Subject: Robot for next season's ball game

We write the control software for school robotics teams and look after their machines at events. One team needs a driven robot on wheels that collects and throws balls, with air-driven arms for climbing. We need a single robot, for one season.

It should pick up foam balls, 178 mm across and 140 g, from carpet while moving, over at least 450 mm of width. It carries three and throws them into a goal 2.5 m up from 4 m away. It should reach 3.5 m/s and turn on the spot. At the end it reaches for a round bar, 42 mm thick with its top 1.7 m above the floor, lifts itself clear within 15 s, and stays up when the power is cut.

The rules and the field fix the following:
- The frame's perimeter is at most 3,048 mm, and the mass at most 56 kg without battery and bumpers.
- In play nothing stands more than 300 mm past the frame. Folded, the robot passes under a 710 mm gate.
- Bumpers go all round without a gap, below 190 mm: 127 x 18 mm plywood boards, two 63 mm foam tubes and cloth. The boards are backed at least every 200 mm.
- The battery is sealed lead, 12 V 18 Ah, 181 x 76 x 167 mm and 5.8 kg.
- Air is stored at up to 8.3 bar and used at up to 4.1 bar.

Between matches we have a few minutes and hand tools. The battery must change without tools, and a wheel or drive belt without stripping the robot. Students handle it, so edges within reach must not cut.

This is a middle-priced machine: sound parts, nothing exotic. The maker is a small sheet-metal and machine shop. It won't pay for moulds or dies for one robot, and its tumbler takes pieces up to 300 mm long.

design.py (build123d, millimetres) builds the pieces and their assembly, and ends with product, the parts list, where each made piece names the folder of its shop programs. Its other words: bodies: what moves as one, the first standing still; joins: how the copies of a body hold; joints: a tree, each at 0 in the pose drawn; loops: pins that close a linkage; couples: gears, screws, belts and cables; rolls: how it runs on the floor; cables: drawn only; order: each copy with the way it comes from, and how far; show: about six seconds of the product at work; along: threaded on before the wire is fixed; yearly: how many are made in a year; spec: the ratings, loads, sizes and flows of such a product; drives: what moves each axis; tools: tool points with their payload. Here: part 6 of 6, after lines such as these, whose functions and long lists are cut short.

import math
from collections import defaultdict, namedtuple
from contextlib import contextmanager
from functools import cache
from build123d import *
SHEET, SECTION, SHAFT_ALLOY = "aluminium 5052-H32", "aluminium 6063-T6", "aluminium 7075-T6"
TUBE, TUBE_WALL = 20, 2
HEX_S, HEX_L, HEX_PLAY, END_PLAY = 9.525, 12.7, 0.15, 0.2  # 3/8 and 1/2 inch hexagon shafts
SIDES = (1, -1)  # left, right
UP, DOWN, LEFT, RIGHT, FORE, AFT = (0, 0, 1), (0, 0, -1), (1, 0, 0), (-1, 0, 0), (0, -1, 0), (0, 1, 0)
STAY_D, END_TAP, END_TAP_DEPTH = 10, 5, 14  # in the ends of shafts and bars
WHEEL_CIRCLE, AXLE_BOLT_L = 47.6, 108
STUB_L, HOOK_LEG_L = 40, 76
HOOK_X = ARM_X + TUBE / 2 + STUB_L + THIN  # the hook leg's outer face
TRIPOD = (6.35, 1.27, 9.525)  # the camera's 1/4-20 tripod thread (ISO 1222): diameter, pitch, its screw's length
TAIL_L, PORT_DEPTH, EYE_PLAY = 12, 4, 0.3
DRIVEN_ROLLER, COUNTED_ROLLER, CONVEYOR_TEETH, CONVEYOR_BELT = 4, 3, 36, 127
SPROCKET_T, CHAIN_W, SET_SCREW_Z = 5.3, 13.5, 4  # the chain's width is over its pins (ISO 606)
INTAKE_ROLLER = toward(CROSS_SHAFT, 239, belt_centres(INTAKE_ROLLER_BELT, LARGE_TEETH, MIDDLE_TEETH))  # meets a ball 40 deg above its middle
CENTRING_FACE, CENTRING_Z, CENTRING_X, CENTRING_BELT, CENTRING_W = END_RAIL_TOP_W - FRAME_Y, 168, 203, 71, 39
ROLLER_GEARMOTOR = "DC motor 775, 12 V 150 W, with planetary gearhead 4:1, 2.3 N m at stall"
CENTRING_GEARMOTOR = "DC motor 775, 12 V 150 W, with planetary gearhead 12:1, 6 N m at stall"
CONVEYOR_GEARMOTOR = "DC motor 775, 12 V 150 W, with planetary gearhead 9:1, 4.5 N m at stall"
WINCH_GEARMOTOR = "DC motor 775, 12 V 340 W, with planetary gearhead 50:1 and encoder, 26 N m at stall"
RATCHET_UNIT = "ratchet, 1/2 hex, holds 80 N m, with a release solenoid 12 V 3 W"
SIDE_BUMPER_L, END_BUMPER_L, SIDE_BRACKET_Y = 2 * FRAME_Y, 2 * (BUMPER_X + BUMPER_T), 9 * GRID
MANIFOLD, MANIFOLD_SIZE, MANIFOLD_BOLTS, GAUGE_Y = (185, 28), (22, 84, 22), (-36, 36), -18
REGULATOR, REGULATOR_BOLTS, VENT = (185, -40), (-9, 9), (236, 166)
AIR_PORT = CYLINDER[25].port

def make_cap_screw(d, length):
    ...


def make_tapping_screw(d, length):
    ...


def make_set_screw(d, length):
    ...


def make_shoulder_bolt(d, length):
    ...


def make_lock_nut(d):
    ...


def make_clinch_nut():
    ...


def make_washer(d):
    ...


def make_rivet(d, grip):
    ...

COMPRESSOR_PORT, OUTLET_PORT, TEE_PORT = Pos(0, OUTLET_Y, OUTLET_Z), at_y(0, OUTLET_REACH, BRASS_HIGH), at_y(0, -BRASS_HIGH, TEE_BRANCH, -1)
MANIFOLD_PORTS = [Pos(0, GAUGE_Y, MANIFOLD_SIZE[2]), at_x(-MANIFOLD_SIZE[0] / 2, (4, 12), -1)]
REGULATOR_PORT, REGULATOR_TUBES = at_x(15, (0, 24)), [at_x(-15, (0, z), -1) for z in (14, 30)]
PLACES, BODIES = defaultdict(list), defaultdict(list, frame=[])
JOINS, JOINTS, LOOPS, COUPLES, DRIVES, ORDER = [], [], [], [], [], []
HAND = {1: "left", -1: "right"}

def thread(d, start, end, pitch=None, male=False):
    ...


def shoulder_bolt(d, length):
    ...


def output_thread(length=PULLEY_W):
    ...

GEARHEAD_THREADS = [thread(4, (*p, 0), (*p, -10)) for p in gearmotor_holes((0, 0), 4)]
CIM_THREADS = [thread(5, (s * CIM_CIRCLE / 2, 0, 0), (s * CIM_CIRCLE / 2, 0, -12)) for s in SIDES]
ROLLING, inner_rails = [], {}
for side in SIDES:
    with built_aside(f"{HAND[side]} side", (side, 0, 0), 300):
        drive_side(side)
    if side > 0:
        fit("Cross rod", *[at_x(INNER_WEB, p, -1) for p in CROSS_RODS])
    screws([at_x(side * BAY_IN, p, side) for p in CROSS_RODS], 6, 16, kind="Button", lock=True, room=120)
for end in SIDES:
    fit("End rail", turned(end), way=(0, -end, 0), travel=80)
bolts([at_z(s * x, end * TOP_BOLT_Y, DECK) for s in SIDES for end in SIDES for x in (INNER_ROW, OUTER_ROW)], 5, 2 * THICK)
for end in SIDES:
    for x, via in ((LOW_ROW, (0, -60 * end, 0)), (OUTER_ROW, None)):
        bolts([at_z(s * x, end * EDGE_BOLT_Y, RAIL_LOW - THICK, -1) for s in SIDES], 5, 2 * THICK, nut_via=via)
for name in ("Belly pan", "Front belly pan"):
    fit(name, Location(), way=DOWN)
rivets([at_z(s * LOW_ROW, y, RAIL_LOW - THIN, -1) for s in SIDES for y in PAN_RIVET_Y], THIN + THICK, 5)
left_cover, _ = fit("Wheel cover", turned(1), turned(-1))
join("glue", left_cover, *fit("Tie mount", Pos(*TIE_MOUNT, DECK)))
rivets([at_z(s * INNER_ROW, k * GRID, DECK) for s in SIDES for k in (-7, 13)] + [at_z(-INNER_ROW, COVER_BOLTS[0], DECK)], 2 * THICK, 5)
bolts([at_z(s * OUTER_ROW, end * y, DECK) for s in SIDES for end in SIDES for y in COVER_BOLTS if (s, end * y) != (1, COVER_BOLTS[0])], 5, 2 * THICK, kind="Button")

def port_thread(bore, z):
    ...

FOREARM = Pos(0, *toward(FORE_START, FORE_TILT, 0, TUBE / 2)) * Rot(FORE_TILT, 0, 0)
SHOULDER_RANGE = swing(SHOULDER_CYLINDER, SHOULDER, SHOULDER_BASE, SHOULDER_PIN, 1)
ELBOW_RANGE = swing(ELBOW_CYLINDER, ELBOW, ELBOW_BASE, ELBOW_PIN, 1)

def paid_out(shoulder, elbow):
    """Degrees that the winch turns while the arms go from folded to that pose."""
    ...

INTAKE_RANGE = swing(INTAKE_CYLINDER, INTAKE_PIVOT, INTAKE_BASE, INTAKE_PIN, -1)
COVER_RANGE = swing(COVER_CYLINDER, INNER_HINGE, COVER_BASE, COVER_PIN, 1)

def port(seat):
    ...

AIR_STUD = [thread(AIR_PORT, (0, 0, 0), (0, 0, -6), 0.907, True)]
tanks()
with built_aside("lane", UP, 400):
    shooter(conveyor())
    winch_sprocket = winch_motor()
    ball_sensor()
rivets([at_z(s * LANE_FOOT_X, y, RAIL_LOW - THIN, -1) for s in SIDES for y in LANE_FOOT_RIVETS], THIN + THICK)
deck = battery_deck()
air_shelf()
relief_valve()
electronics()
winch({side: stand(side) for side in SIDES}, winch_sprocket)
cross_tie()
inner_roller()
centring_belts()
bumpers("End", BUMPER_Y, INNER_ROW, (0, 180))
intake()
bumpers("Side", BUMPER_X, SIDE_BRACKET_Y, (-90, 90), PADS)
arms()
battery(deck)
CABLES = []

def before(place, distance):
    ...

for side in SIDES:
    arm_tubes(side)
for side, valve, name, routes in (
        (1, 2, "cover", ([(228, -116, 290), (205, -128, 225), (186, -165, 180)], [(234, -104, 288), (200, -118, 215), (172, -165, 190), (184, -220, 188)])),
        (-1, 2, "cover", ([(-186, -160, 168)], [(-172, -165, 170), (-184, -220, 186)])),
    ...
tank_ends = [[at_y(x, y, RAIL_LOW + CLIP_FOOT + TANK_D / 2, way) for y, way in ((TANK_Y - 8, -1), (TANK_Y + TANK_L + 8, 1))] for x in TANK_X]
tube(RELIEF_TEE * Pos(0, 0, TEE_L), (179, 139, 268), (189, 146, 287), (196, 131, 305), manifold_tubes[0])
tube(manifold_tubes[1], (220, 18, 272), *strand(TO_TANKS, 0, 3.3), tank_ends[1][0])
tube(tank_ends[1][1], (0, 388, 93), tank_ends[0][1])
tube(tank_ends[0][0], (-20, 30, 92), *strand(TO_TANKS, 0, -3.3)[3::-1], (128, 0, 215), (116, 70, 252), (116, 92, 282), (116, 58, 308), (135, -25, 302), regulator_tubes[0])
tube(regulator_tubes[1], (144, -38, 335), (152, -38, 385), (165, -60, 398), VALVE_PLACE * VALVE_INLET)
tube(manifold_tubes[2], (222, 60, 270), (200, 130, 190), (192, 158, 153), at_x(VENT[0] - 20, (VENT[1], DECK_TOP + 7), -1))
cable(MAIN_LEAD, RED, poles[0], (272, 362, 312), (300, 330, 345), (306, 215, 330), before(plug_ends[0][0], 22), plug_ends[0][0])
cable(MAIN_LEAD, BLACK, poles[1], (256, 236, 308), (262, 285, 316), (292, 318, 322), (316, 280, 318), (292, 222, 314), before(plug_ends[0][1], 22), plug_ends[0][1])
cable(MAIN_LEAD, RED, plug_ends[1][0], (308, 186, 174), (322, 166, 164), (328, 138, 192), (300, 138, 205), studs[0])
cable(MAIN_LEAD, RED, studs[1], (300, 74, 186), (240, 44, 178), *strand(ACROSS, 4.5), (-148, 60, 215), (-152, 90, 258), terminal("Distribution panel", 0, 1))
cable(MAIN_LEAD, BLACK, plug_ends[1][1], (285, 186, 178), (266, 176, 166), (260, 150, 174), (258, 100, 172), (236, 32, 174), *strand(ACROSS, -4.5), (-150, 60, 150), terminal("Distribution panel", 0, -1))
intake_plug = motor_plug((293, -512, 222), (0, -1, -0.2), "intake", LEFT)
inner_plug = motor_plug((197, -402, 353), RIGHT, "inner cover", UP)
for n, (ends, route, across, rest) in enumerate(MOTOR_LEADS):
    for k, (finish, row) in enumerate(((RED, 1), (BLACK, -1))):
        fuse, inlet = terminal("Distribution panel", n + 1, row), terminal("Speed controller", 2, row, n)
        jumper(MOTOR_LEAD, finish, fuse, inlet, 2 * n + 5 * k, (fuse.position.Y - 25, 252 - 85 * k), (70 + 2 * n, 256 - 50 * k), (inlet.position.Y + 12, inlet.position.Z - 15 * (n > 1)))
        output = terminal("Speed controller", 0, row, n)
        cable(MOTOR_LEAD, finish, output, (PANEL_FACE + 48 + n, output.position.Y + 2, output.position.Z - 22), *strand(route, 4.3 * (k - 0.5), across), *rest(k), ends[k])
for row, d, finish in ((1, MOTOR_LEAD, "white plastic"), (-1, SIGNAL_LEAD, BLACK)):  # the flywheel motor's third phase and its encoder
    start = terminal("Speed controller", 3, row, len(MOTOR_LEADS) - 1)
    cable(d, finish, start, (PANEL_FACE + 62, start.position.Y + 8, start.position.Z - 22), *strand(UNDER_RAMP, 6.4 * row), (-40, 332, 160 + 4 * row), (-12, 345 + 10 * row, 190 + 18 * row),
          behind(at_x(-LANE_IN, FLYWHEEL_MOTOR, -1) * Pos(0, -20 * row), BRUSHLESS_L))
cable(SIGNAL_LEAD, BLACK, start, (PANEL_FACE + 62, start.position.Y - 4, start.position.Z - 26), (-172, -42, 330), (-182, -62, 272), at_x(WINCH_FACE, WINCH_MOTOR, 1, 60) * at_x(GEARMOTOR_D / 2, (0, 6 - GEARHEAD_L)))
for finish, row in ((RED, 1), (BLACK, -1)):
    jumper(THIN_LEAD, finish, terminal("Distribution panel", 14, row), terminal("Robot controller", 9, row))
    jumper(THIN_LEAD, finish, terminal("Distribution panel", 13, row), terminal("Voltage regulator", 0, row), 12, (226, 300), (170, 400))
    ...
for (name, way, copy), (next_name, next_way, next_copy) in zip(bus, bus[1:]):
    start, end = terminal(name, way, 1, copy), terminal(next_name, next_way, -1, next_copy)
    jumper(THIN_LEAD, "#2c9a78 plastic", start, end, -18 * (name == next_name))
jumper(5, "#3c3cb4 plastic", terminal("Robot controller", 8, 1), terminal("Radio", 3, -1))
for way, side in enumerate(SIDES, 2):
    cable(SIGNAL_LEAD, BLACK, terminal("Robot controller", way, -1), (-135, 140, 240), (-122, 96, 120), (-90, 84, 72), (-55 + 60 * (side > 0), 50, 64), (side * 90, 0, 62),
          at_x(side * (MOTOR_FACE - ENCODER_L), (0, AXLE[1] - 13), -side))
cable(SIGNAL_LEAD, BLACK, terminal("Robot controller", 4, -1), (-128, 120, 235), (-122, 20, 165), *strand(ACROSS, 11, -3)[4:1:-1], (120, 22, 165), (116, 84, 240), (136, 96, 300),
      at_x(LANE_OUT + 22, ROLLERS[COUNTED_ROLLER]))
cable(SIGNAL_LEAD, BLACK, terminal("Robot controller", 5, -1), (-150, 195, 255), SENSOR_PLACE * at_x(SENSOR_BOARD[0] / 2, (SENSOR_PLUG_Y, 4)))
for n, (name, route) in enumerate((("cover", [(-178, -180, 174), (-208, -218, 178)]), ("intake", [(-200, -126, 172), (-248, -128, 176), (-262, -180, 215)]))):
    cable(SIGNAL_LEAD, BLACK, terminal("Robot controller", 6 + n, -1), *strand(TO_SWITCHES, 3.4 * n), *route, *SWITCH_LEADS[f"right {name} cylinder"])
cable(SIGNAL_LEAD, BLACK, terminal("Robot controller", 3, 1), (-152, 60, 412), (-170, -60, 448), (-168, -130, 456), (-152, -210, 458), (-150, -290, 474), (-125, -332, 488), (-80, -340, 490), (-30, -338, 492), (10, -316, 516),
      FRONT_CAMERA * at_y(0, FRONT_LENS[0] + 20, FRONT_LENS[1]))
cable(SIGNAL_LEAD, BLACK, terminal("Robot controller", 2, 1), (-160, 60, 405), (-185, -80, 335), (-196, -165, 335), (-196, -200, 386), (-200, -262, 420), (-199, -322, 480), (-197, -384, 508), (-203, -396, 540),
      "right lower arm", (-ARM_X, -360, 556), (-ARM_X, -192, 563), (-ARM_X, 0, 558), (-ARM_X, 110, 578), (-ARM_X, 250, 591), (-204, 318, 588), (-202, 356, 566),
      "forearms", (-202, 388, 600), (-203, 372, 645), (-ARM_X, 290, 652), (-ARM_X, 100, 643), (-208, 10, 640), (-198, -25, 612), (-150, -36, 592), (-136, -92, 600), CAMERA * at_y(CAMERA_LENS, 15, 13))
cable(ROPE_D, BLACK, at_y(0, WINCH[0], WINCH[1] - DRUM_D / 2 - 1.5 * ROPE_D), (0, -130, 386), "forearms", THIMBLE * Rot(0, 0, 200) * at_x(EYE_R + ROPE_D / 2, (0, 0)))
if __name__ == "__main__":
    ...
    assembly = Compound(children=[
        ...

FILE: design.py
        *[at * make_cap_screw(5, 16) for at in PLACES["Cap screw M5x16"]],  # Cap screw M5x16
        *[at * make_cap_screw(5, 20) for at in PLACES["Cap screw M5x20"]],  # Cap screw M5x20
        *[at * make_cap_screw(5, 20) for at in PLACES["Cap screw M5x20, thread lock"]],  # Cap screw M5x20, thread lock
        *[at * make_cap_screw(5, 25) for at in PLACES["Cap screw M5x25"]],  # Cap screw M5x25
        *[at * make_cap_screw(5, 30) for at in PLACES["Cap screw M5x30"]],  # Cap screw M5x30
        *[at * make_cap_screw(5, 50) for at in PLACES["Cap screw M5x50"]],  # Cap screw M5x50
        *[at * make_cap_screw(5, 80) for at in PLACES["Cap screw M5x80"]],  # Cap screw M5x80
        *[at * make_cap_screw(5, 90) for at in PLACES["Cap screw M5x90"]],  # Cap screw M5x90
        *[at * make_cap_screw(6, 60) for at in PLACES["Cap screw M6x60"]],  # Cap screw M6x60
        *[at * make_clinch_nut() for at in PLACES["Clinch nut M5"]],  # Clinch nut M5
        *[at * make_lock_nut(4) for at in PLACES["Lock nut M4"]],  # Lock nut M4
        *[at * make_lock_nut(5) for at in PLACES["Lock nut M5"]],  # Lock nut M5
        *[at * make_lock_nut(6) for at in PLACES["Lock nut M6"]],  # Lock nut M6
        *[at * make_lock_nut(8) for at in PLACES["Lock nut M8"]],  # Lock nut M8
        *[at * make_rivet(4, 4) for at in PLACES["Rivet 4x4"]],  # Rivet 4x4
        *[at * make_rivet(4, 4.5) for at in PLACES["Rivet 4x4.5"]],  # Rivet 4x4.5
        *[at * make_rivet(4, 5) for at in PLACES["Rivet 4x5"]],  # Rivet 4x5
        *[at * make_rivet(4, 6) for at in PLACES["Rivet 4x6"]],  # Rivet 4x6
        *[at * make_rivet(5, 5) for at in PLACES["Rivet 5x5"]],  # Rivet 5x5
        *[at * make_rivet(5, 6) for at in PLACES["Rivet 5x6"]],  # Rivet 5x6
        *[at * make_rivet(5, 7) for at in PLACES["Rivet 5x7"]],  # Rivet 5x7
        *[at * make_rivet(5, 8) for at in PLACES["Rivet 5x8"]],  # Rivet 5x8
        *[at * make_rivet(4, 4) for at in PLACES["Stainless rivet 4x4"]],  # Stainless rivet 4x4
        *[at * make_set_screw(5, 8) for at in PLACES["Set screw M5x8"]],  # Set screw M5x8
        *[at * make_shoulder_bolt(5, 12) for at in PLACES["Shoulder bolt 5x12"]],  # Shoulder bolt 5x12
        *[at * make_shoulder_bolt(5, 23) for at in PLACES["Shoulder bolt 5x23"]],  # Shoulder bolt 5x23
        *[at * make_shoulder_bolt(8, 20) for at in PLACES["Shoulder bolt 8x20"]],  # Shoulder bolt 8x20
        *[at * make_shoulder_bolt(8, 25) for at in PLACES["Shoulder bolt 8x25"]],  # Shoulder bolt 8x25
        *[at * make_shoulder_bolt(8, 45) for at in PLACES["Shoulder bolt 8x45"]],  # Shoulder bolt 8x45
        *[at * make_shoulder_bolt(8, 80) for at in PLACES["Shoulder bolt 8x80"]],  # Shoulder bolt 8x80
        *[at * make_shoulder_bolt(10, 20) for at in PLACES["Shoulder bolt 10x20"]],  # Shoulder bolt 10x20

        *[at * make_shoulder_bolt(10, 80) for at in PLACES["Shoulder bolt 10x80"]],  # Shoulder bolt 10x80
        *[at * make_tapping_screw(2.9, 9.5) for at in PLACES["Tapping screw 2.9x9.5"]],  # Tapping screw 2.9x9.5
        *[at * make_tapping_screw(4.2, 16) for at in PLACES["Tapping screw 4.2x16"]],  # Tapping screw 4.2x16
        *[at * make_tapping_screw(4.2, 19) for at in PLACES["Tapping screw 4.2x19"]],  # Tapping screw 4.2x19
        *[at * make_washer(5) for at in PLACES["Washer M5"]],  # Washer M5
        *[at * make_washer(6) for at in PLACES["Washer M6"]],  # Washer M6
        *[at * make_washer(8) for at in PLACES["Washer M8"]],  # Washer M8
        *[at * make_washer(10) for at in PLACES["Washer M10"]],  # Washer M10
    ])

CABLE_TIE = {"bought": "nylon cable tie 4.8 mm", "finish": "white plastic", "grams": 1, "material": "PA6"}
BALL_KG, CONVEYOR = 0.14, f"conveyor roller {DRIVEN_ROLLER + 1}"
product = {
    "name": "Competition robot with pneumatic arms",
    "yearly": 1,
    "pieces": {
        "Small bearing outer ring": {"bought": "flanged ball bearing FR6ZZEE, 3/8 hex bore", "finish": "steel", "grams": 11},
        "Small bearing inner ring": {"bought": "flanged ball bearing FR6ZZEE, 3/8 hex bore", "finish": "steel", "grams": 5},
        "Round bearing outer ring": {"bought": "flanged ball bearing FR6ZZEE, 3/8 round bore", "finish": "steel", "grams": 11},
        "Round bearing inner ring": {"bought": "flanged ball bearing FR6ZZEE, 3/8 round bore", "finish": "steel", "grams": 5},
        "Large bearing outer ring": {"bought": "flanged ball bearing FR8ZZEE, 1/2 hex bore", "finish": "steel", "grams": 17},
        "Large bearing inner ring": {"bought": "flanged ball bearing FR8ZZEE, 1/2 hex bore", "finish": "steel", "grams": 8},
        "Shaft screw": {"bought": "washer-head screw M5 x 10 with thread lock", "finish": "zinc steel", "grams": 3, "threads": [thread(END_TAP, (0, 0, 0), (0, 0, -10), male=True)]},
        "Large shaft screw": {"bought": "washer-head screw M6 x 10 with thread lock", "finish": "zinc steel", "grams": 5, "threads": [thread(6, (0, 0, 0), (0, 0, -10), male=True)]},
        "Magnet screw": {"bought": "hexagon screw M5 x 10 with thread lock, and a diametral magnet in its head", "finish": "stainless steel", "grams": 4, "threads": [thread(END_TAP, (0, 0, 0), (0, 0, -10), male=True)]},
        "Small pulley": {"bought": "HTD 5M pulley, 14 teeth, 3/8 hex bore", "finish": "aluminium", "grams": 10},
        "Middle pulley": {"bought": "HTD 5M pulley, 24 teeth, 3/8 hex bore", "finish": "aluminium", "grams": 32},
        "Large pulley": {"bought": "HTD 5M pulley, 30 teeth, 3/8 hex bore", "finish": "aluminium", "grams": 52},
        "End rail": {"folder": "end_rail", "material": SHEET},
        "Inner rail": {"folder": "inner_rail", "material": SHEET},
        "Outer rail": {"folder": "outer_rail", "material": SHEET},
        "Wheel cover": {"folder": "wheel_cover", "material": SHEET},
        "Belly pan": {"folder": "belly_pan", "material": SHEET},
        "Front belly pan": {"folder": "front_belly_pan", "material": SHEET},
        "Rail standoff": {"folder": "rail_standoff", "material": SECTION},
        "Cross rod": {"folder": "cross_rod", "material": SECTION},
        "Inner axle spacer": {"folder": "inner_axle_spacer", "material": "aluminium 6061-T6"},
        "Outer axle spacer": {"folder": "outer_axle_spacer", "material": "aluminium 6061-T6"},
        "Bearing spacer": {"folder": "bearing_spacer", "material": "aluminium 6061-T6"},
        "Gear spacer": {"folder": "gear_spacer", "material": "aluminium 6061-T6"},
        "Hub spacer": {"folder": "hub_spacer", "material": "aluminium 6061-T6"},
        "Gearbox housing": {"folder": "gearbox_housing", "material": "PA12", "finish": "black plastic"},
        "Pinion": {"folder": "pinion", "material": "alloy steel 42CrMo4"},
        "Large cluster gear": {"folder": "large_cluster_gear", "material": "alloy steel 42CrMo4"},
        "Small cluster gear": {"folder": "small_cluster_gear", "material": "alloy steel 42CrMo4"},
        "Output gear": {"folder": "output_gear", "material": "alloy steel 42CrMo4"},
        "Cluster shaft": {"folder": "cluster_shaft", "material": "alloy steel 42CrMo4"},
        "Output shaft": {"folder": "output_shaft", "material": "alloy steel 42CrMo4"},
        "Wheel core": {"bought": "wheel 152.4 x 25.4, polycarbonate core with white rubber tread", "finish": "black plastic", "grams": 150, "material": "PC"},
        "Wheel tread": {"bought": "wheel 152.4 x 25.4, polycarbonate core with white rubber tread", "finish": "#e9e4d8 plastic", "grams": 70, "material": "TPU"},
        "Wheel pulley": {"bought": "HTD 5M wheel pulley, 42 teeth, 15 wide", "finish": "black plastic", "grams": 30, "material": "PC"},
        "Hub pulley": {"bought": "HTD 5M wheel pulley, 42 teeth, 15 wide, with 1/2 hex hub", "finish": "black plastic", "grams": 42, "material": "PC"},
        "Drive belt": {"bought": "toothed belt HTD 800-5M-15", "finish": "black rubber", "grams": 46},
        "Axle bolt": {"bought": "hexagon bolt 3/8-16 x 4-1/4, plain shank", "finish": "zinc steel", "grams": 68, "threads": [thread(HEX_S, (0, 0, 25 - AXLE_BOLT_L), (0, 0, -AXLE_BOLT_L), 25.4 / 16, True)]},
        "Axle nut": {"bought": "nylon-insert lock nut 3/8-16", "finish": "zinc steel", "grams": 8, "threads": [thread(HEX_S, (0, 0, 0), (0, 0, 8), 25.4 / 16)]},
        "Drive motor": {"bought": "CIM brushed DC motor 12 V 337 W, 5300 rpm, 2.4 N m at stall", "finish": "black paint", "grams": 1245, "threads": CIM_THREADS},
        "Drive motor shaft": {"bought": "CIM brushed DC motor 12 V 337 W, 5300 rpm, 2.4 N m at stall", "finish": "steel", "grams": 25},
        "Key": {"bought": "parallel key 2 x 2 x 10", "finish": "steel", "grams": 0.3},
        "Push clip": {"bought": "push-on retaining clip, 8 mm", "finish": "blackened steel", "grams": 0.5},
        "Drive encoder": {"bought": "optical shaft encoder 5 V, 360 lines, adhesive base", "finish": "black plastic", "grams": 8},
        "Post": {"folder": "post", "material": SECTION},
        "Post plug": {"folder": "post_plug", "material": "PA12", "finish": "dark grey plastic"},
        "Raker": {"folder": "raker", "material": SECTION},
        "Strut": {"folder": "strut", "material": SECTION},
        "Shoulder upright": {"folder": "shoulder_upright", "material": SECTION},
        "Inner knee plate": {"folder": "inner_knee_plate", "material": SHEET},
        "Outer knee plate": {"folder": "outer_knee_plate", "material": SHEET},
        "Head plate": {"folder": "head_plate", "material": SHEET},
        "Cross tie": {"folder": "cross_tie", "material": SECTION},
        "Pivot bush": {"folder": "pivot_bush", "material": "phosphor bronze"},
        "Lower arm": {"folder": "lower_arm", "material": SECTION},
        "Forearm": {"folder": "forearm", "material": SHAFT_ALLOY},  # the whole robot may hang on one hook
        "Shoulder gusset": {"folder": "shoulder_gusset", "material": SHEET},
        "Elbow gusset": {"folder": "elbow_gusset", "material": SHEET},
        "Shoulder shim": {"folder": "shoulder_shim", "material": SHEET},
        "Elbow shim": {"folder": "elbow_shim", "material": SHEET},
        "Elbow stop": {"folder": "elbow_stop", "material": "aluminium 6061-T6"},
        "Hook stub": {"folder": "hook_stub", "material": SECTION},
        "Hook leg": {"folder": "hook_leg", "material": SECTION},
        "Left hook": {"folder": "left_hook", "material": SHEET},
        "Right hook": {"folder": "right_hook", "material": SHEET},
        "Left hook knee": {"folder": "left_hook_knee", "material": SHEET},
        "Right hook knee": {"folder": "right_hook_knee", "material": SHEET},
        "Under hanger": {"folder": "under_hanger", "material": SHEET},
        "Under strap": {"folder": "under_strap", "material": SHEET},
        "Brace hanger": {"folder": "brace_hanger", "material": SHEET},
        "Brace strap": {"folder": "brace_strap", "material": SHEET},
        "Brace diagonal": {"folder": "brace_diagonal", "material": SECTION},
        "Brace bar": {"folder": "brace_bar", "material": SECTION},
        "Rope thimble": {"folder": "rope_thimble", "material": "PA12", "finish": "black plastic"},
        "Rope eye": {"bought": "spliced eye of the 4 mm polyethylene rope", "finish": "black plastic", "grams": 2, "material": "HDPE"},
        "Short pin spacer": {"folder": "short_pin_spacer", "material": "acetal (POM)", "finish": "white plastic"},
        "Pin spacer": {"folder": "pin_spacer", "material": "acetal (POM)", "finish": "white plastic"},
        "Long pin spacer": {"folder": "long_pin_spacer", "material": "acetal (POM)", "finish": "white plastic"},
        "Large pin spacer": {"folder": "large_pin_spacer", "material": "acetal (POM)", "finish": "white plastic"},
        "Camera": {"bought": "USB web camera 5 V 1 W", "finish": "black plastic", "grams": 60, "threads": [thread(TRIPOD[0], (0, 0, 0), (0, 0, 8), TRIPOD[1])]},
        "Camera screw": {"bought": "socket cap screw 1/4-20 x 3/8 with nylon patch", "finish": "zinc steel", "grams": 5, "threads": [thread(TRIPOD[0], (0, 0, 0), (0, 0, -TRIPOD[2]), TRIPOD[1], True)]},
        "Front camera": {"bought": "USB camera module 5 V 1 W on a stand", "finish": "#8a7d70 plastic", "grams": 28},
        "Front camera lens": {"bought": "USB camera module 5 V 1 W on a stand", "finish": "black plastic", "grams": 3},
        "Cable tie": CABLE_TIE,
        "Post cable tie": CABLE_TIE,
        "Upright cable tie": CABLE_TIE,
        "Intake cable tie": CABLE_TIE,
        "Lead cable tie": CABLE_TIE,
        "Camera cable tie": CABLE_TIE,
        "Tie mount": {"bought": "self-adhesive cable tie mount 19 x 19", "finish": "white plastic", "grams": 1, "material": "PA6"},
        "Shoulder cylinder barrel": {"bought": "pneumatic cylinder ISO 6432, bore 25, stroke 60, with rod eye", "finish": "stainless steel", "grams": 57},
        "Shoulder cylinder rod": {"bought": "pneumatic cylinder ISO 6432, bore 25, stroke 60, with rod eye", "finish": "stainless steel", "grams": 183},
        "Shoulder cylinder tail cap": {"bought": "pneumatic cylinder ISO 6432, bore 25, stroke 60, with rod eye", "finish": "#26313c paint", "grams": 38, "threads": port_thread(25, TAIL_L + 9)},
        "Shoulder cylinder nose cap": {"bought": "pneumatic cylinder ISO 6432, bore 25, stroke 60, with rod eye", "finish": "#26313c paint", "grams": 46, "threads": port_thread(25, 9)},
        "Elbow cylinder barrel": {"bought": "pneumatic cylinder ISO 6432, bore 20, stroke 100, with rod eye", "finish": "stainless steel", "grams": 64},
        "Elbow cylinder rod": {"bought": "pneumatic cylinder ISO 6432, bore 20, stroke 100, with rod eye", "finish": "stainless steel", "grams": 127},
        "Elbow cylinder tail cap": {"bought": "pneumatic cylinder ISO 6432, bore 20, stroke 100, with rod eye", "finish": "#26313c paint", "grams": 34, "threads": port_thread(20, TAIL_L + 9)},
        "Elbow cylinder nose cap": {"bought": "pneumatic cylinder ISO 6432, bore 20, stroke 100, with rod eye", "finish": "#26313c paint", "grams": 42, "threads": port_thread(20, 9)},
        "Elbow fitting": {"bought": "push-in elbow with throttle, G1/8 to 6 mm tube", "finish": "black plastic", "grams": 12, "threads": [thread(AIR_PORT, (0, 0, 0), (0, 0, -PORT_DEPTH), 0.907, True)]},
        "Small elbow fitting": {"bought": "push-in elbow with throttle, M5 to 6 mm tube", "finish": "black plastic", "grams": 8, "threads": [thread(5, (0, 0, 0), (0, 0, -PORT_DEPTH), male=True)]},
        "Reed switch": {"bought": "reed switch 5 V for a round cylinder, 6 x 20", "finish": "black plastic", "grams": 4},
        "Intake switch tie": CABLE_TIE,
        "Cover switch tie": CABLE_TIE,
        "Left lane side": {"folder": "left_lane_side", "material": SHEET},
        "Right lane side": {"folder": "right_lane_side", "material": SHEET},
        "Lane bar": {"folder": "lane_bar", "material": SECTION},
        "Lane tie": {"folder": "lane_tie", "material": SECTION},
        "Ramp": {"folder": "ramp", "material": SHEET},
        "Hood": {"folder": "hood", "material": "ABS", "finish": "black plastic"},
        "Left hood side": {"folder": "left_hood_side", "material": SHEET},
        "Right hood side": {"folder": "right_hood_side", "material": SHEET},
        "Shooter base": {"folder": "shooter_base", "material": SHEET},
        "Lead bush": {"bought": "nylon snap bushing for a 25.4 hole in 3 mm sheet", "finish": "black plastic", "grams": 2, "material": "PA6"},
        "Left wing": {"folder": "left_wing", "material": SHEET},
        "Right wing": {"folder": "right_wing", "material": SHEET},
        "Yellow conveyor pipe": {"folder": "conveyor_pipe", "material": "PVC", "finish": "#cdb52a plastic"},
        "White conveyor pipe": {"folder": "conveyor_pipe", "material": "PVC", "finish": "white plastic"},
        "Black conveyor pipe": {"folder": "conveyor_pipe", "material": "PVC", "finish": "black plastic"},
        "Roller plug": {"folder": "roller_plug", "material": "PA12", "finish": "dark grey plastic"},
        "Roller pulley": {"folder": "roller_pulley", "material": "PA12", "finish": "#55524e plastic"},
        "Conveyor shaft": {"folder": "conveyor_shaft", "material": SHAFT_ALLOY},
        "Driven conveyor shaft": {"folder": "driven_conveyor_shaft", "material": SHAFT_ALLOY},
        "Flywheel shaft": {"folder": "flywheel_shaft", "material": SHAFT_ALLOY},
        "Inertia disc": {"folder": "inertia_disc", "material": "steel C45"},
        "Short flywheel spacer": {"folder": "short_flywheel_spacer", "material": "aluminium 6061-T6"},
        "Long flywheel spacer": {"folder": "long_flywheel_spacer", "material": "aluminium 6061-T6"},
        "Winch shaft": {"folder": "winch_shaft", "material": "alloy steel 42CrMo4"},
        "Winch drum": {"folder": "winch_drum", "material": "aluminium 6061-T6", "finish": "black paint"},
        "Drum hub": {"folder": "drum_hub", "material": "aluminium 6061-T6"},
        "Drum pin": {"bought": "spring pin ISO 8752 5 x 28", "finish": "blackened steel", "grams": 3},
        "Winch spacer": {"folder": "winch_spacer", "material": "aluminium 6061-T6"},
        "Winch motor plate": {"folder": "winch_motor_plate", "material": SHEET},
        "Winch standoff": {"folder": "winch_standoff", "material": SECTION},
        "Roller belt 53": {"bought": "toothed belt HTD 265-5M-9", "finish": "black rubber", "grams": 9},
        "Roller belt 56": {"bought": "toothed belt HTD 280-5M-9", "finish": "black rubber", "grams": 9},
        "Roller belt 68": {"bought": "toothed belt HTD 340-5M-9", "finish": "black rubber", "grams": 11},
        "Roller belt 78": {"bought": "toothed belt HTD 390-5M-9", "finish": "black rubber", "grams": 13},
        "Conveyor belt": {"bought": "toothed belt HTD 635-5M-9", "finish": "black rubber", "grams": 21},
        "Flywheel belt": {"bought": "toothed belt HTD 725-5M-9", "finish": "black rubber", "grams": 24},
        "Conveyor pulley": {"bought": "HTD 5M pulley, 36 teeth, 3/8 hex bore", "finish": "black plastic", "grams": 35, "material": "PA6-GF30"},
        "Flywheel pulley": {"bought": "HTD 5M pulley, 24 teeth, 1/2 hex bore", "finish": "aluminium", "grams": 30},
        "Motor pulley": {"bought": "HTD 5M pulley, 24 teeth, 8 mm keyed bore", "finish": "aluminium", "grams": 34},
        "Roller encoder": {"bought": "magnetic shaft encoder 5 V, adhesive base", "finish": "black plastic", "grams": 22},
        "Maroon flywheel": {"bought": "urethane wheel 101.6 x 44, 1/2 hex bore", "finish": "#6e3a3a plastic", "grams": 240, "material": "TPU"},
        "Yellow flywheel": {"bought": "urethane wheel 101.6 x 44, 1/2 hex bore", "finish": "#c9bb62 plastic", "grams": 240, "material": "TPU"},
        "Flywheel motor": {"bought": "brushless motor 12 V 400 W with encoder, 5700 rpm, 2.6 N m at stall", "finish": "black paint", "grams": 400, "threads": CIM_THREADS},
        "Flywheel motor shaft": {"bought": "brushless motor 12 V 400 W with encoder, 5700 rpm, 2.6 N m at stall", "finish": "steel", "grams": 25},
        "Conveyor gearhead": {"bought": CONVEYOR_GEARMOTOR, "finish": "aluminium", "grams": 200, "threads": GEARHEAD_THREADS},
        "Conveyor motor": {"bought": CONVEYOR_GEARMOTOR, "finish": "#b0202a paint", "grams": 340},
        "Conveyor output": {"bought": CONVEYOR_GEARMOTOR, "finish": "steel", "grams": 25, "threads": output_thread()},
        "Winch gearhead": {"bought": WINCH_GEARMOTOR, "finish": "aluminium", "grams": 260, "threads": GEARHEAD_THREADS},
        "Winch motor": {"bought": WINCH_GEARMOTOR, "finish": "black paint", "grams": 360},
        "Winch output": {"bought": WINCH_GEARMOTOR, "finish": "steel", "grams": 25, "threads": output_thread()},
        "Small sprocket": {"bought": "sprocket 06B, 10 teeth, 3/8 hex bore", "finish": "steel", "grams": 35},
        "Large sprocket": {"bought": "sprocket 06B, 18 teeth, 1/2 hex bore", "finish": "zinc steel", "grams": 110, "threads": [thread(5, (0, 14.5, SET_SCREW_Z), (0, 6.4, SET_SCREW_Z))]},
        "Winch chain": {"bought": "roller chain 06B, 54 links", "finish": "blackened steel", "grams": 170},
        "Rope coil": {"bought": "braided polyethylene rope 4 mm x 1.6 m, 12 kN, wound on the drum", "finish": "black plastic", "grams": 16, "material": "HDPE"},
        "Ratchet case": {"bought": RATCHET_UNIT, "finish": "steel", "grams": 130},
        "Ratchet ring": {"bought": RATCHET_UNIT, "finish": "blackened steel", "grams": 24},
        "Left intake plate": {"folder": "left_intake_plate", "material": SHEET},
        "Right intake plate": {"folder": "right_intake_plate", "material": SHEET},
        "Intake doubler": {"folder": "intake_doubler", "material": SHEET},
        "Intake cover": {"folder": "intake_cover", "material": SHEET},
        "Cross shaft": {"folder": "cross_shaft", "material": SHAFT_ALLOY},
        "Cross tube": {"folder": "cross_tube", "material": SECTION},
        "Intake shaft": {"folder": "intake_shaft", "material": SHAFT_ALLOY},
        "Intake pipe": {"folder": "intake_pipe", "material": "PVC", "finish": "black plastic"},
        "Intake tie": {"folder": "intake_tie", "material": SECTION},
        "Intake hub": {"folder": "intake_hub", "material": "phosphor bronze"},
        "Left intake fork": {"folder": "left_intake_fork", "material": SHEET},
        "Right intake fork": {"folder": "right_intake_fork", "material": SHEET},
        "Left cylinder lug": {"folder": "left_cylinder_lug", "material": SHEET},
        "Right cylinder lug": {"folder": "right_cylinder_lug", "material": SHEET},
        "Left inner plate": {"folder": "left_inner_plate", "material": SHEET},
        "Right inner plate": {"folder": "right_inner_plate", "material": SHEET},
        "Inner cover": {"folder": "inner_cover", "material": SHEET},
        "Inner shaft": {"folder": "inner_shaft", "material": SHAFT_ALLOY},
        "Inner pipe": {"folder": "inner_pipe", "material": "PVC", "finish": "black plastic"},
        "Cover upright": {"folder": "cover_upright", "material": SECTION},
        "Left cover stand": {"folder": "left_cover_stand", "material": SHEET},
        "Right cover stand": {"folder": "right_cover_stand", "material": SHEET},
        "Small pin spacer": {"folder": "small_pin_spacer", "material": "acetal (POM)", "finish": "white plastic"},
        "Centring bracket": {"folder": "centring_bracket", "material": SHEET, "finish": "black paint"},
        "Centring pulley": {"folder": "centring_pulley", "material": "PA12", "finish": "dark grey plastic"},
        "Centring idler": {"folder": "centring_idler", "material": "PA12", "finish": "dark grey plastic"},
        "Idler bearing outer ring": {"bought": "ball bearing 696ZZ, 6 x 15 x 5", "finish": "steel", "grams": 2.5},
        "Idler bearing inner ring": {"bought": "ball bearing 696ZZ, 6 x 15 x 5", "finish": "steel", "grams": 1.4},
        "Idler spacer": {"folder": "idler_spacer", "material": SHAFT_ALLOY},
        "Idler foot": {"folder": "idler_foot", "material": SHAFT_ALLOY},
        "Intake grip": {"bought": "self-adhesive rubber grip tape 1 mm, 0.07 m2", "finish": "black rubber", "grams": 72, "material": "rubber"},
        "Inner grip": {"bought": "self-adhesive rubber grip tape 1 mm, 0.055 m2", "finish": "black rubber", "grams": 58, "material": "rubber"},
        "Tape band": {"bought": "cloth tape, 42 wide", "finish": "black plastic", "grams": 3, "material": "fabric"},
        "End wheel": {"bought": "compliant wheel 50 x 14, 3/8 hex bore", "finish": "black rubber", "grams": 22, "material": "TPU"},
        "Intake motor belt": {"bought": "toothed belt HTD 200-5M-9", "finish": "black rubber", "grams": 6},
        "Intake roller belt": {"bought": "toothed belt HTD 380-5M-9", "finish": "black rubber", "grams": 12},
        "Inner belt": {"bought": "toothed belt HTD 185-5M-9", "finish": "black rubber", "grams": 6},
        "Centring belt": {"bought": "toothed belt HTD 355-5M-9", "finish": "black rubber", "grams": 12},
        "Roller gearhead": {"bought": ROLLER_GEARMOTOR, "finish": "aluminium", "grams": 160, "threads": GEARHEAD_THREADS},
        "Roller motor": {"bought": ROLLER_GEARMOTOR, "finish": "steel", "grams": 340},
        "Roller output": {"bought": ROLLER_GEARMOTOR, "finish": "steel", "grams": 25, "threads": output_thread()},
        "Centring gearhead": {"bought": CENTRING_GEARMOTOR, "finish": "aluminium", "grams": 200, "threads": GEARHEAD_THREADS},
        "Centring motor": {"bought": CENTRING_GEARMOTOR, "finish": "#b0202a paint", "grams": 340},
        "Centring output": {"bought": CENTRING_GEARMOTOR, "finish": "steel", "grams": 40, "threads": output_thread(CENTRING_W)},
        "Intake cylinder barrel": {"bought": "pneumatic cylinder ISO 6432, bore 25, stroke 100, with rod eye", "finish": "stainless steel", "grams": 83},
        "Intake cylinder rod": {"bought": "pneumatic cylinder ISO 6432, bore 25, stroke 100, with rod eye", "finish": "stainless steel", "grams": 207},
        "Intake cylinder tail cap": {"bought": "pneumatic cylinder ISO 6432, bore 25, stroke 100, with rod eye", "finish": "#1c2026 paint", "grams": 38, "threads": port_thread(25, TAIL_L + 9)},
        "Intake cylinder nose cap": {"bought": "pneumatic cylinder ISO 6432, bore 25, stroke 100, with rod eye", "finish": "#1c2026 paint", "grams": 46, "threads": port_thread(25, 9)},
        "Cover cylinder barrel": {"bought": "pneumatic cylinder, bore 12, stroke 25, with long rod and eye", "finish": "stainless steel", "grams": 12},
        "Cover cylinder rod": {"bought": "pneumatic cylinder, bore 12, stroke 25, with long rod and eye", "finish": "stainless steel", "grams": 48},
        "Cover cylinder tail cap": {"bought": "pneumatic cylinder, bore 12, stroke 25, with long rod and eye", "finish": "aluminium", "grams": 9, "threads": port_thread(12, TAIL_L + 6)},
        "Cover cylinder nose cap": {"bought": "pneumatic cylinder, bore 12, stroke 25, with long rod and eye", "finish": "aluminium", "grams": 8, "threads": port_thread(12, 6)},
        "Side bumper board": {"folder": "side_board", "material": "plywood", "finish": "#9c1026 paint"},
        "End bumper board": {"folder": "end_board", "material": "plywood", "finish": "#9c1026 paint"},
        "Side bumper foam": {"bought": "pool noodle, polyethylene foam tube 63 x 802", "finish": "blue plastic", "grams": 70, "material": "foam"},
        "End bumper foam": {"bought": "pool noodle, polyethylene foam tube 63 x 842", "finish": "blue plastic", "grams": 73, "material": "foam"},
        "Side bumper cloth": {"folder": "side_cloth", "material": "fabric", "finish": "#b8142e fabric"},
        "End bumper cloth": {"folder": "end_cloth", "material": "fabric", "finish": "#b8142e fabric"},
        "Bumper bracket": {"folder": "bumper_bracket", "material": SHEET},
        "Bumper pad": {"folder": "bumper_pad", "material": "plywood", "finish": "black paint"},
        "Battery deck": {"folder": "battery_deck", "material": SHEET},
        "Battery collar": {"folder": "battery_collar", "material": "PC", "finish": "clear"},
        "Collar post": {"folder": "collar_post", "material": SECTION},
        "Plug bracket": {"folder": "plug_bracket", "material": SHEET},
        "Air shelf": {"folder": "air_shelf", "material": SHEET},
        "Electronics panel": {"folder": "electronics_panel", "material": "ABS", "finish": "black plastic"},
        "Clear guard": {"folder": "clear_guard", "material": "PC", "finish": "clear"},
        "Guard spacer": {"folder": "guard_spacer", "material": SECTION},
        "Panel stay": {"folder": "panel_stay", "material": SECTION},
        "Lamp bracket": {"folder": "lamp_bracket", "material": SHEET, "finish": "black paint"},
        "Battery case": {"bought": "sealed lead-acid battery 12 V 18 Ah", "finish": "#aaa596 plastic", "grams": 5400},
        "Battery lid": {"bought": "sealed lead-acid battery 12 V 18 Ah", "finish": "black plastic", "grams": 400},
        "Battery strap": {"bought": "webbing strap 25 x 600 with cam buckle, holds 1.5 kN", "finish": "black fabric", "grams": 35, "material": "fabric"},
        "Battery plug": {"bought": "two-pole battery plug SB50, mated pair, 120 A peak", "finish": "#eeaadc plastic", "grams": 35},
        "Battery socket": {"bought": "two-pole battery plug SB50, mated pair, 120 A peak", "finish": "#eeaadc plastic", "grams": 35},
        "Y fitting": {"bought": "push-in Y fitting for 6 mm tube", "finish": "black plastic", "grams": 8},
        "Motor plug": {"bought": "two-pole plug XT60, mated pair, 60 A", "finish": "#f0b81e plastic", "grams": 7},
        "Ball sensor board": {"folder": "ball_sensor_board", "material": "FR4", "finish": "green plastic"},
        "Main breaker": {"bought": "main circuit breaker and stop switch 120 A", "finish": "black plastic", "grams": 110},
        "Compressor": {"bought": "air compressor 12 V 120 W, 8.3 bar", "finish": "black paint", "grams": 1090, "threads": [port(COMPRESSOR_PORT)]},
        "Air manifold": {"bought": "air manifold G1/8 with push-in ports", "finish": "aluminium", "grams": 95, "threads": [port(seat) for seat in MANIFOLD_PORTS] + [thread(4, (0, y, 0), (0, y, 8)) for y in MANIFOLD_BOLTS]},
        "Regulator": {"bought": "pressure regulator G1/8, set to 4.1 bar", "finish": "black plastic", "grams": 90, "threads": [port(REGULATOR_PORT)] + [thread(4, (x, 0, 0), (x, 0, 8)) for x in REGULATOR_BOLTS]},
        "Gauge case": {"bought": "pressure gauge 40, 0 to 10 bar", "finish": "steel", "grams": 50, "threads": AIR_STUD},
        "Gauge dial": {"bought": "pressure gauge 40, 0 to 10 bar", "finish": "white plastic", "grams": 3},
        "Outlet elbow": {"bought": "brass street elbow G1/8, with thread sealant", "finish": "brass", "grams": 38, "threads": AIR_STUD + [port(OUTLET_PORT)]},
        "Relief tee": {"bought": "brass run tee G1/8, male to push-in for 6 mm tube, with a female branch and thread sealant", "finish": "brass", "grams": 42, "threads": AIR_STUD + [port(TEE_PORT)]},
        "Relief valve": {"bought": "relief valve G1/8, 8.3 bar", "finish": "brass", "grams": 60, "threads": AIR_STUD},
        "Pressure switch": {"bought": "pressure switch G1/8, 6.5 to 7.9 bar", "finish": "black plastic", "grams": 50, "threads": AIR_STUD},
        "Vent cock": {"bought": "vent cock for 6 mm tube, on a foam-tape pad", "finish": "#d8d2c0 plastic", "grams": 30},
        "Air tank": {"bought": "air tank 500 ml, 8.6 bar, with push-in ports", "finish": "white plastic", "grams": 200, "material": "PP"},
        "Tank clip": {"bought": "snap clip for a 66 mm tank", "finish": "black plastic", "grams": 9, "material": "PA6"},
        "Valve block": {"bought": "manifold with two 5/3 solenoid valves with closed centre, and a two-coil and a one-coil 5/2, 12 V 1 W a coil", "finish": "black paint", "grams": 400},
        "Distribution panel": {"bought": "power distribution panel 12 V, 16 ways, with 40 A and 30 A breakers", "finish": "black plastic", "grams": 700},
        "Robot controller": {"bought": "robot controller 12 V 5 W, CAN, Ethernet, USB", "finish": "#38383c plastic", "grams": 330},
        "Speed controller": {"bought": "speed controller for brushed or brushless motors 12 V 60 A, 100 A surge, with current limit, encoder input and CAN", "finish": "black plastic", "grams": 60},
        "Pneumatics module": {"bought": "pneumatics control module 12 V, 17 A compressor output, 8 valve outputs", "finish": "black plastic", "grams": 62},
        "Voltage regulator": {"bought": "voltage regulator module 12 V 2 A and 5 V 2 A", "finish": "black plastic", "grams": 51},
        "Radio": {"bought": "wireless bridge 12 V 6 W", "finish": "black plastic", "grams": 130},
        "Signal lamp base": {"bought": "amber signal lamp 12 V 1 W, 22 mm panel mount", "finish": "black plastic", "grams": 40, "threads": [thread(22, (0, 0, 0), (0, 0, -24), 1.5, True)]},
        "Signal lamp lens": {"bought": "amber signal lamp 12 V 1 W, 22 mm panel mount", "finish": "#ff7a1e plastic", "grams": 20},
        "Signal lamp nut": {"bought": "panel nut M22 x 1.5", "finish": "black plastic", "grams": 3, "threads": [thread(22, (0, 0, 0), (0, 0, 6), 1.5)]},
        "Button screw M4x10, nylon patch": {"bought": "ISO7380 M4x10"},
        "Button screw M4x10, thread lock": {"bought": "ISO7380 M4x10"},
        "Button screw M4x12": {"bought": "ISO7380 M4x12"},
        "Button screw M4x16": {"bought": "ISO7380 M4x16"},
        "Button screw M4x25": {"bought": "ISO7380 M4x25"},
        "Button screw M5x12, thread lock": {"bought": "ISO7380 M5x12"},
        "Button screw M5x16": {"bought": "ISO7380 M5x16"},
        "Button screw M5x16, nylon patch": {"bought": "ISO7380 M5x16"},
        "Button screw M5x35": {"bought": "ISO7380 M5x35"},
        "Button screw M6x16, thread lock": {"bought": "ISO7380 M6x16"},
        "Cap screw M4x8, nylon patch": {"bought": "ISO4762 M4x8"},
        "Cap screw M4x12": {"bought": "ISO4762 M4x12"},
        "Cap screw M4x16": {"bought": "ISO4762 M4x16"},
        "Cap screw M4x25": {"bought": "ISO4762 M4x25"},
        "Cap screw M4x40": {"bought": "ISO4762 M4x40"},
        "Cap screw M5x12, thread lock": {"bought": "ISO4762 M5x12"},
        "Cap screw M5x16": {"bought": "ISO4762 M5x16"},
        "Cap screw M5x20": {"bought": "ISO4762 M5x20"},
        "Cap screw M5x20, thread lock": {"bought": "ISO4762 M5x20"},
        "Cap screw M5x25": {"bought": "ISO4762 M5x25"},
        "Cap screw M5x30": {"bought": "ISO4762 M5x30"},
        "Cap screw M5x50": {"bought": "ISO4762 M5x50"},
        "Cap screw M5x80": {"bought": "ISO4762 M5x80"},
        "Cap screw M5x90": {"bought": "ISO4762 M5x90"},
        "Cap screw M6x60": {"bought": "ISO4762 M6x60"},
        "Clinch nut M5": {"bought": "CLINCH M5"},
        "Lock nut M4": {"bought": "ISO10511 M4"},
        "Lock nut M5": {"bought": "ISO7040 M5"},
        "Lock nut M6": {"bought": "ISO7040 M6"},
        "Lock nut M8": {"bought": "ISO7040 M8"},
        "Rivet 4x4": {"bought": "RIVET 4x4", "finish": "aluminium"},
        "Rivet 4x4.5": {"bought": "RIVET 4x4.5", "finish": "aluminium"},
        "Rivet 4x5": {"bought": "RIVET 4x5", "finish": "aluminium"},
        "Rivet 4x6": {"bought": "RIVET 4x6", "finish": "aluminium"},
        "Rivet 5x5": {"bought": "RIVET 5x5", "finish": "aluminium"},
        "Rivet 5x6": {"bought": "RIVET 5x6", "finish": "aluminium"},
        "Rivet 5x7": {"bought": "RIVET 5x7", "finish": "aluminium"},
        "Rivet 5x8": {"bought": "RIVET 5x8", "finish": "aluminium"},
        "Stainless rivet 4x4": {"bought": "RIVET 4x4", "finish": "stainless steel", "material": "stainless steel 304"},
        "Set screw M5x8": {"bought": "ISO4026 M5x8"},
        "Shoulder bolt 5x12": shoulder_bolt(5, 12),
        "Shoulder bolt 5x23": shoulder_bolt(5, 23),
        "Shoulder bolt 8x20": shoulder_bolt(8, 20),
        "Shoulder bolt 8x25": shoulder_bolt(8, 25),
        "Shoulder bolt 8x45": shoulder_bolt(8, 45),
        "Shoulder bolt 8x80": shoulder_bolt(8, 80),
        "Shoulder bolt 10x20": shoulder_bolt(10, 20),
        "Shoulder bolt 10x80": shoulder_bolt(10, 80),
        "Tapping screw 2.9x9.5": {"bought": "TAPPING 2.9x9.5"},
        "Tapping screw 4.2x16": {"bought": "TAPPING 4.2x16"},
        "Tapping screw 4.2x19": {"bought": "TAPPING 4.2x19"},
        "Washer M5": {"bought": "ISO7089 M5"},
        "Washer M6": {"bought": "ISO7089 M6"},
        "Washer M8": {"bought": "ISO7089 M8"},
        "Washer M10": {"bought": "shim washer DIN 988 10 x 16 x 1.2", "finish": "steel", "grams": 1.2},
    },
    "bodies": dict(BODIES),
    "joins": JOINS,
    "joints": JOINTS,
    "loops": LOOPS,
    "couples": COUPLES,
    "drives": DRIVES,
    "rolls": {"along": list(FORE), "wheels": ROLLING},
    # The arms raise the hooks empty; the robot's weight goes from the hooks to the rope, past the arms' drives, so their payload is 0
    "tools": [{"on": "Intake pipe-1", "at": [0, *INTAKE_ROLLER], "payload_kg": BALL_KG}]
             + [{"on": f"{HAND[s].title()} hook-1", "at": list((FOREARM * Pos(s * HOOK_X, 40, -TUBE - HOOK_LEG_L - 8)).position), "payload_kg": 0} for s in SIDES],
    "cables": CABLES,
    "order": ORDER,
    "show": [{"light": True, "seconds": 0.1},
             {"move": {"inner cover": COVER_RANGE}, "seconds": 0.4},
             {"move": {"roll": 450, "intake cross shaft": 1440, "inner roller": 1080, "left centring pulley": 720, "right centring pulley": -720}, "seconds": 1},
             {"move": {"inner cover": 0, CONVEYOR: 720, "flywheel": 1800}, "seconds": 0.7, "steady": True},
             {"move": {"intake": INTAKE_RANGE, "left shoulder": SHOULDER_RANGE, "elbow": ELBOW_RANGE, "winch": paid_out(SHOULDER_RANGE, ELBOW_RANGE)}, "seconds": 3.4, "steady": True},
             {"move": {"left shoulder": 35, "elbow": 70, "winch": paid_out(35, 70)}, "seconds": 1.4, "steady": True}],
    "spec": {"grams": 50000, "volts": 12, "size": [END_BUMPER_L, None, None], "loads": [{"joint": "winch", "newton_metres": 13.7}],
             "flows": [{"of": "air", "bar": 8.3, "in": list(before(tank_ends[0][0], -3)), "out": list(before(tank_ends[0][1], -3)), "bore": 4}]},
}
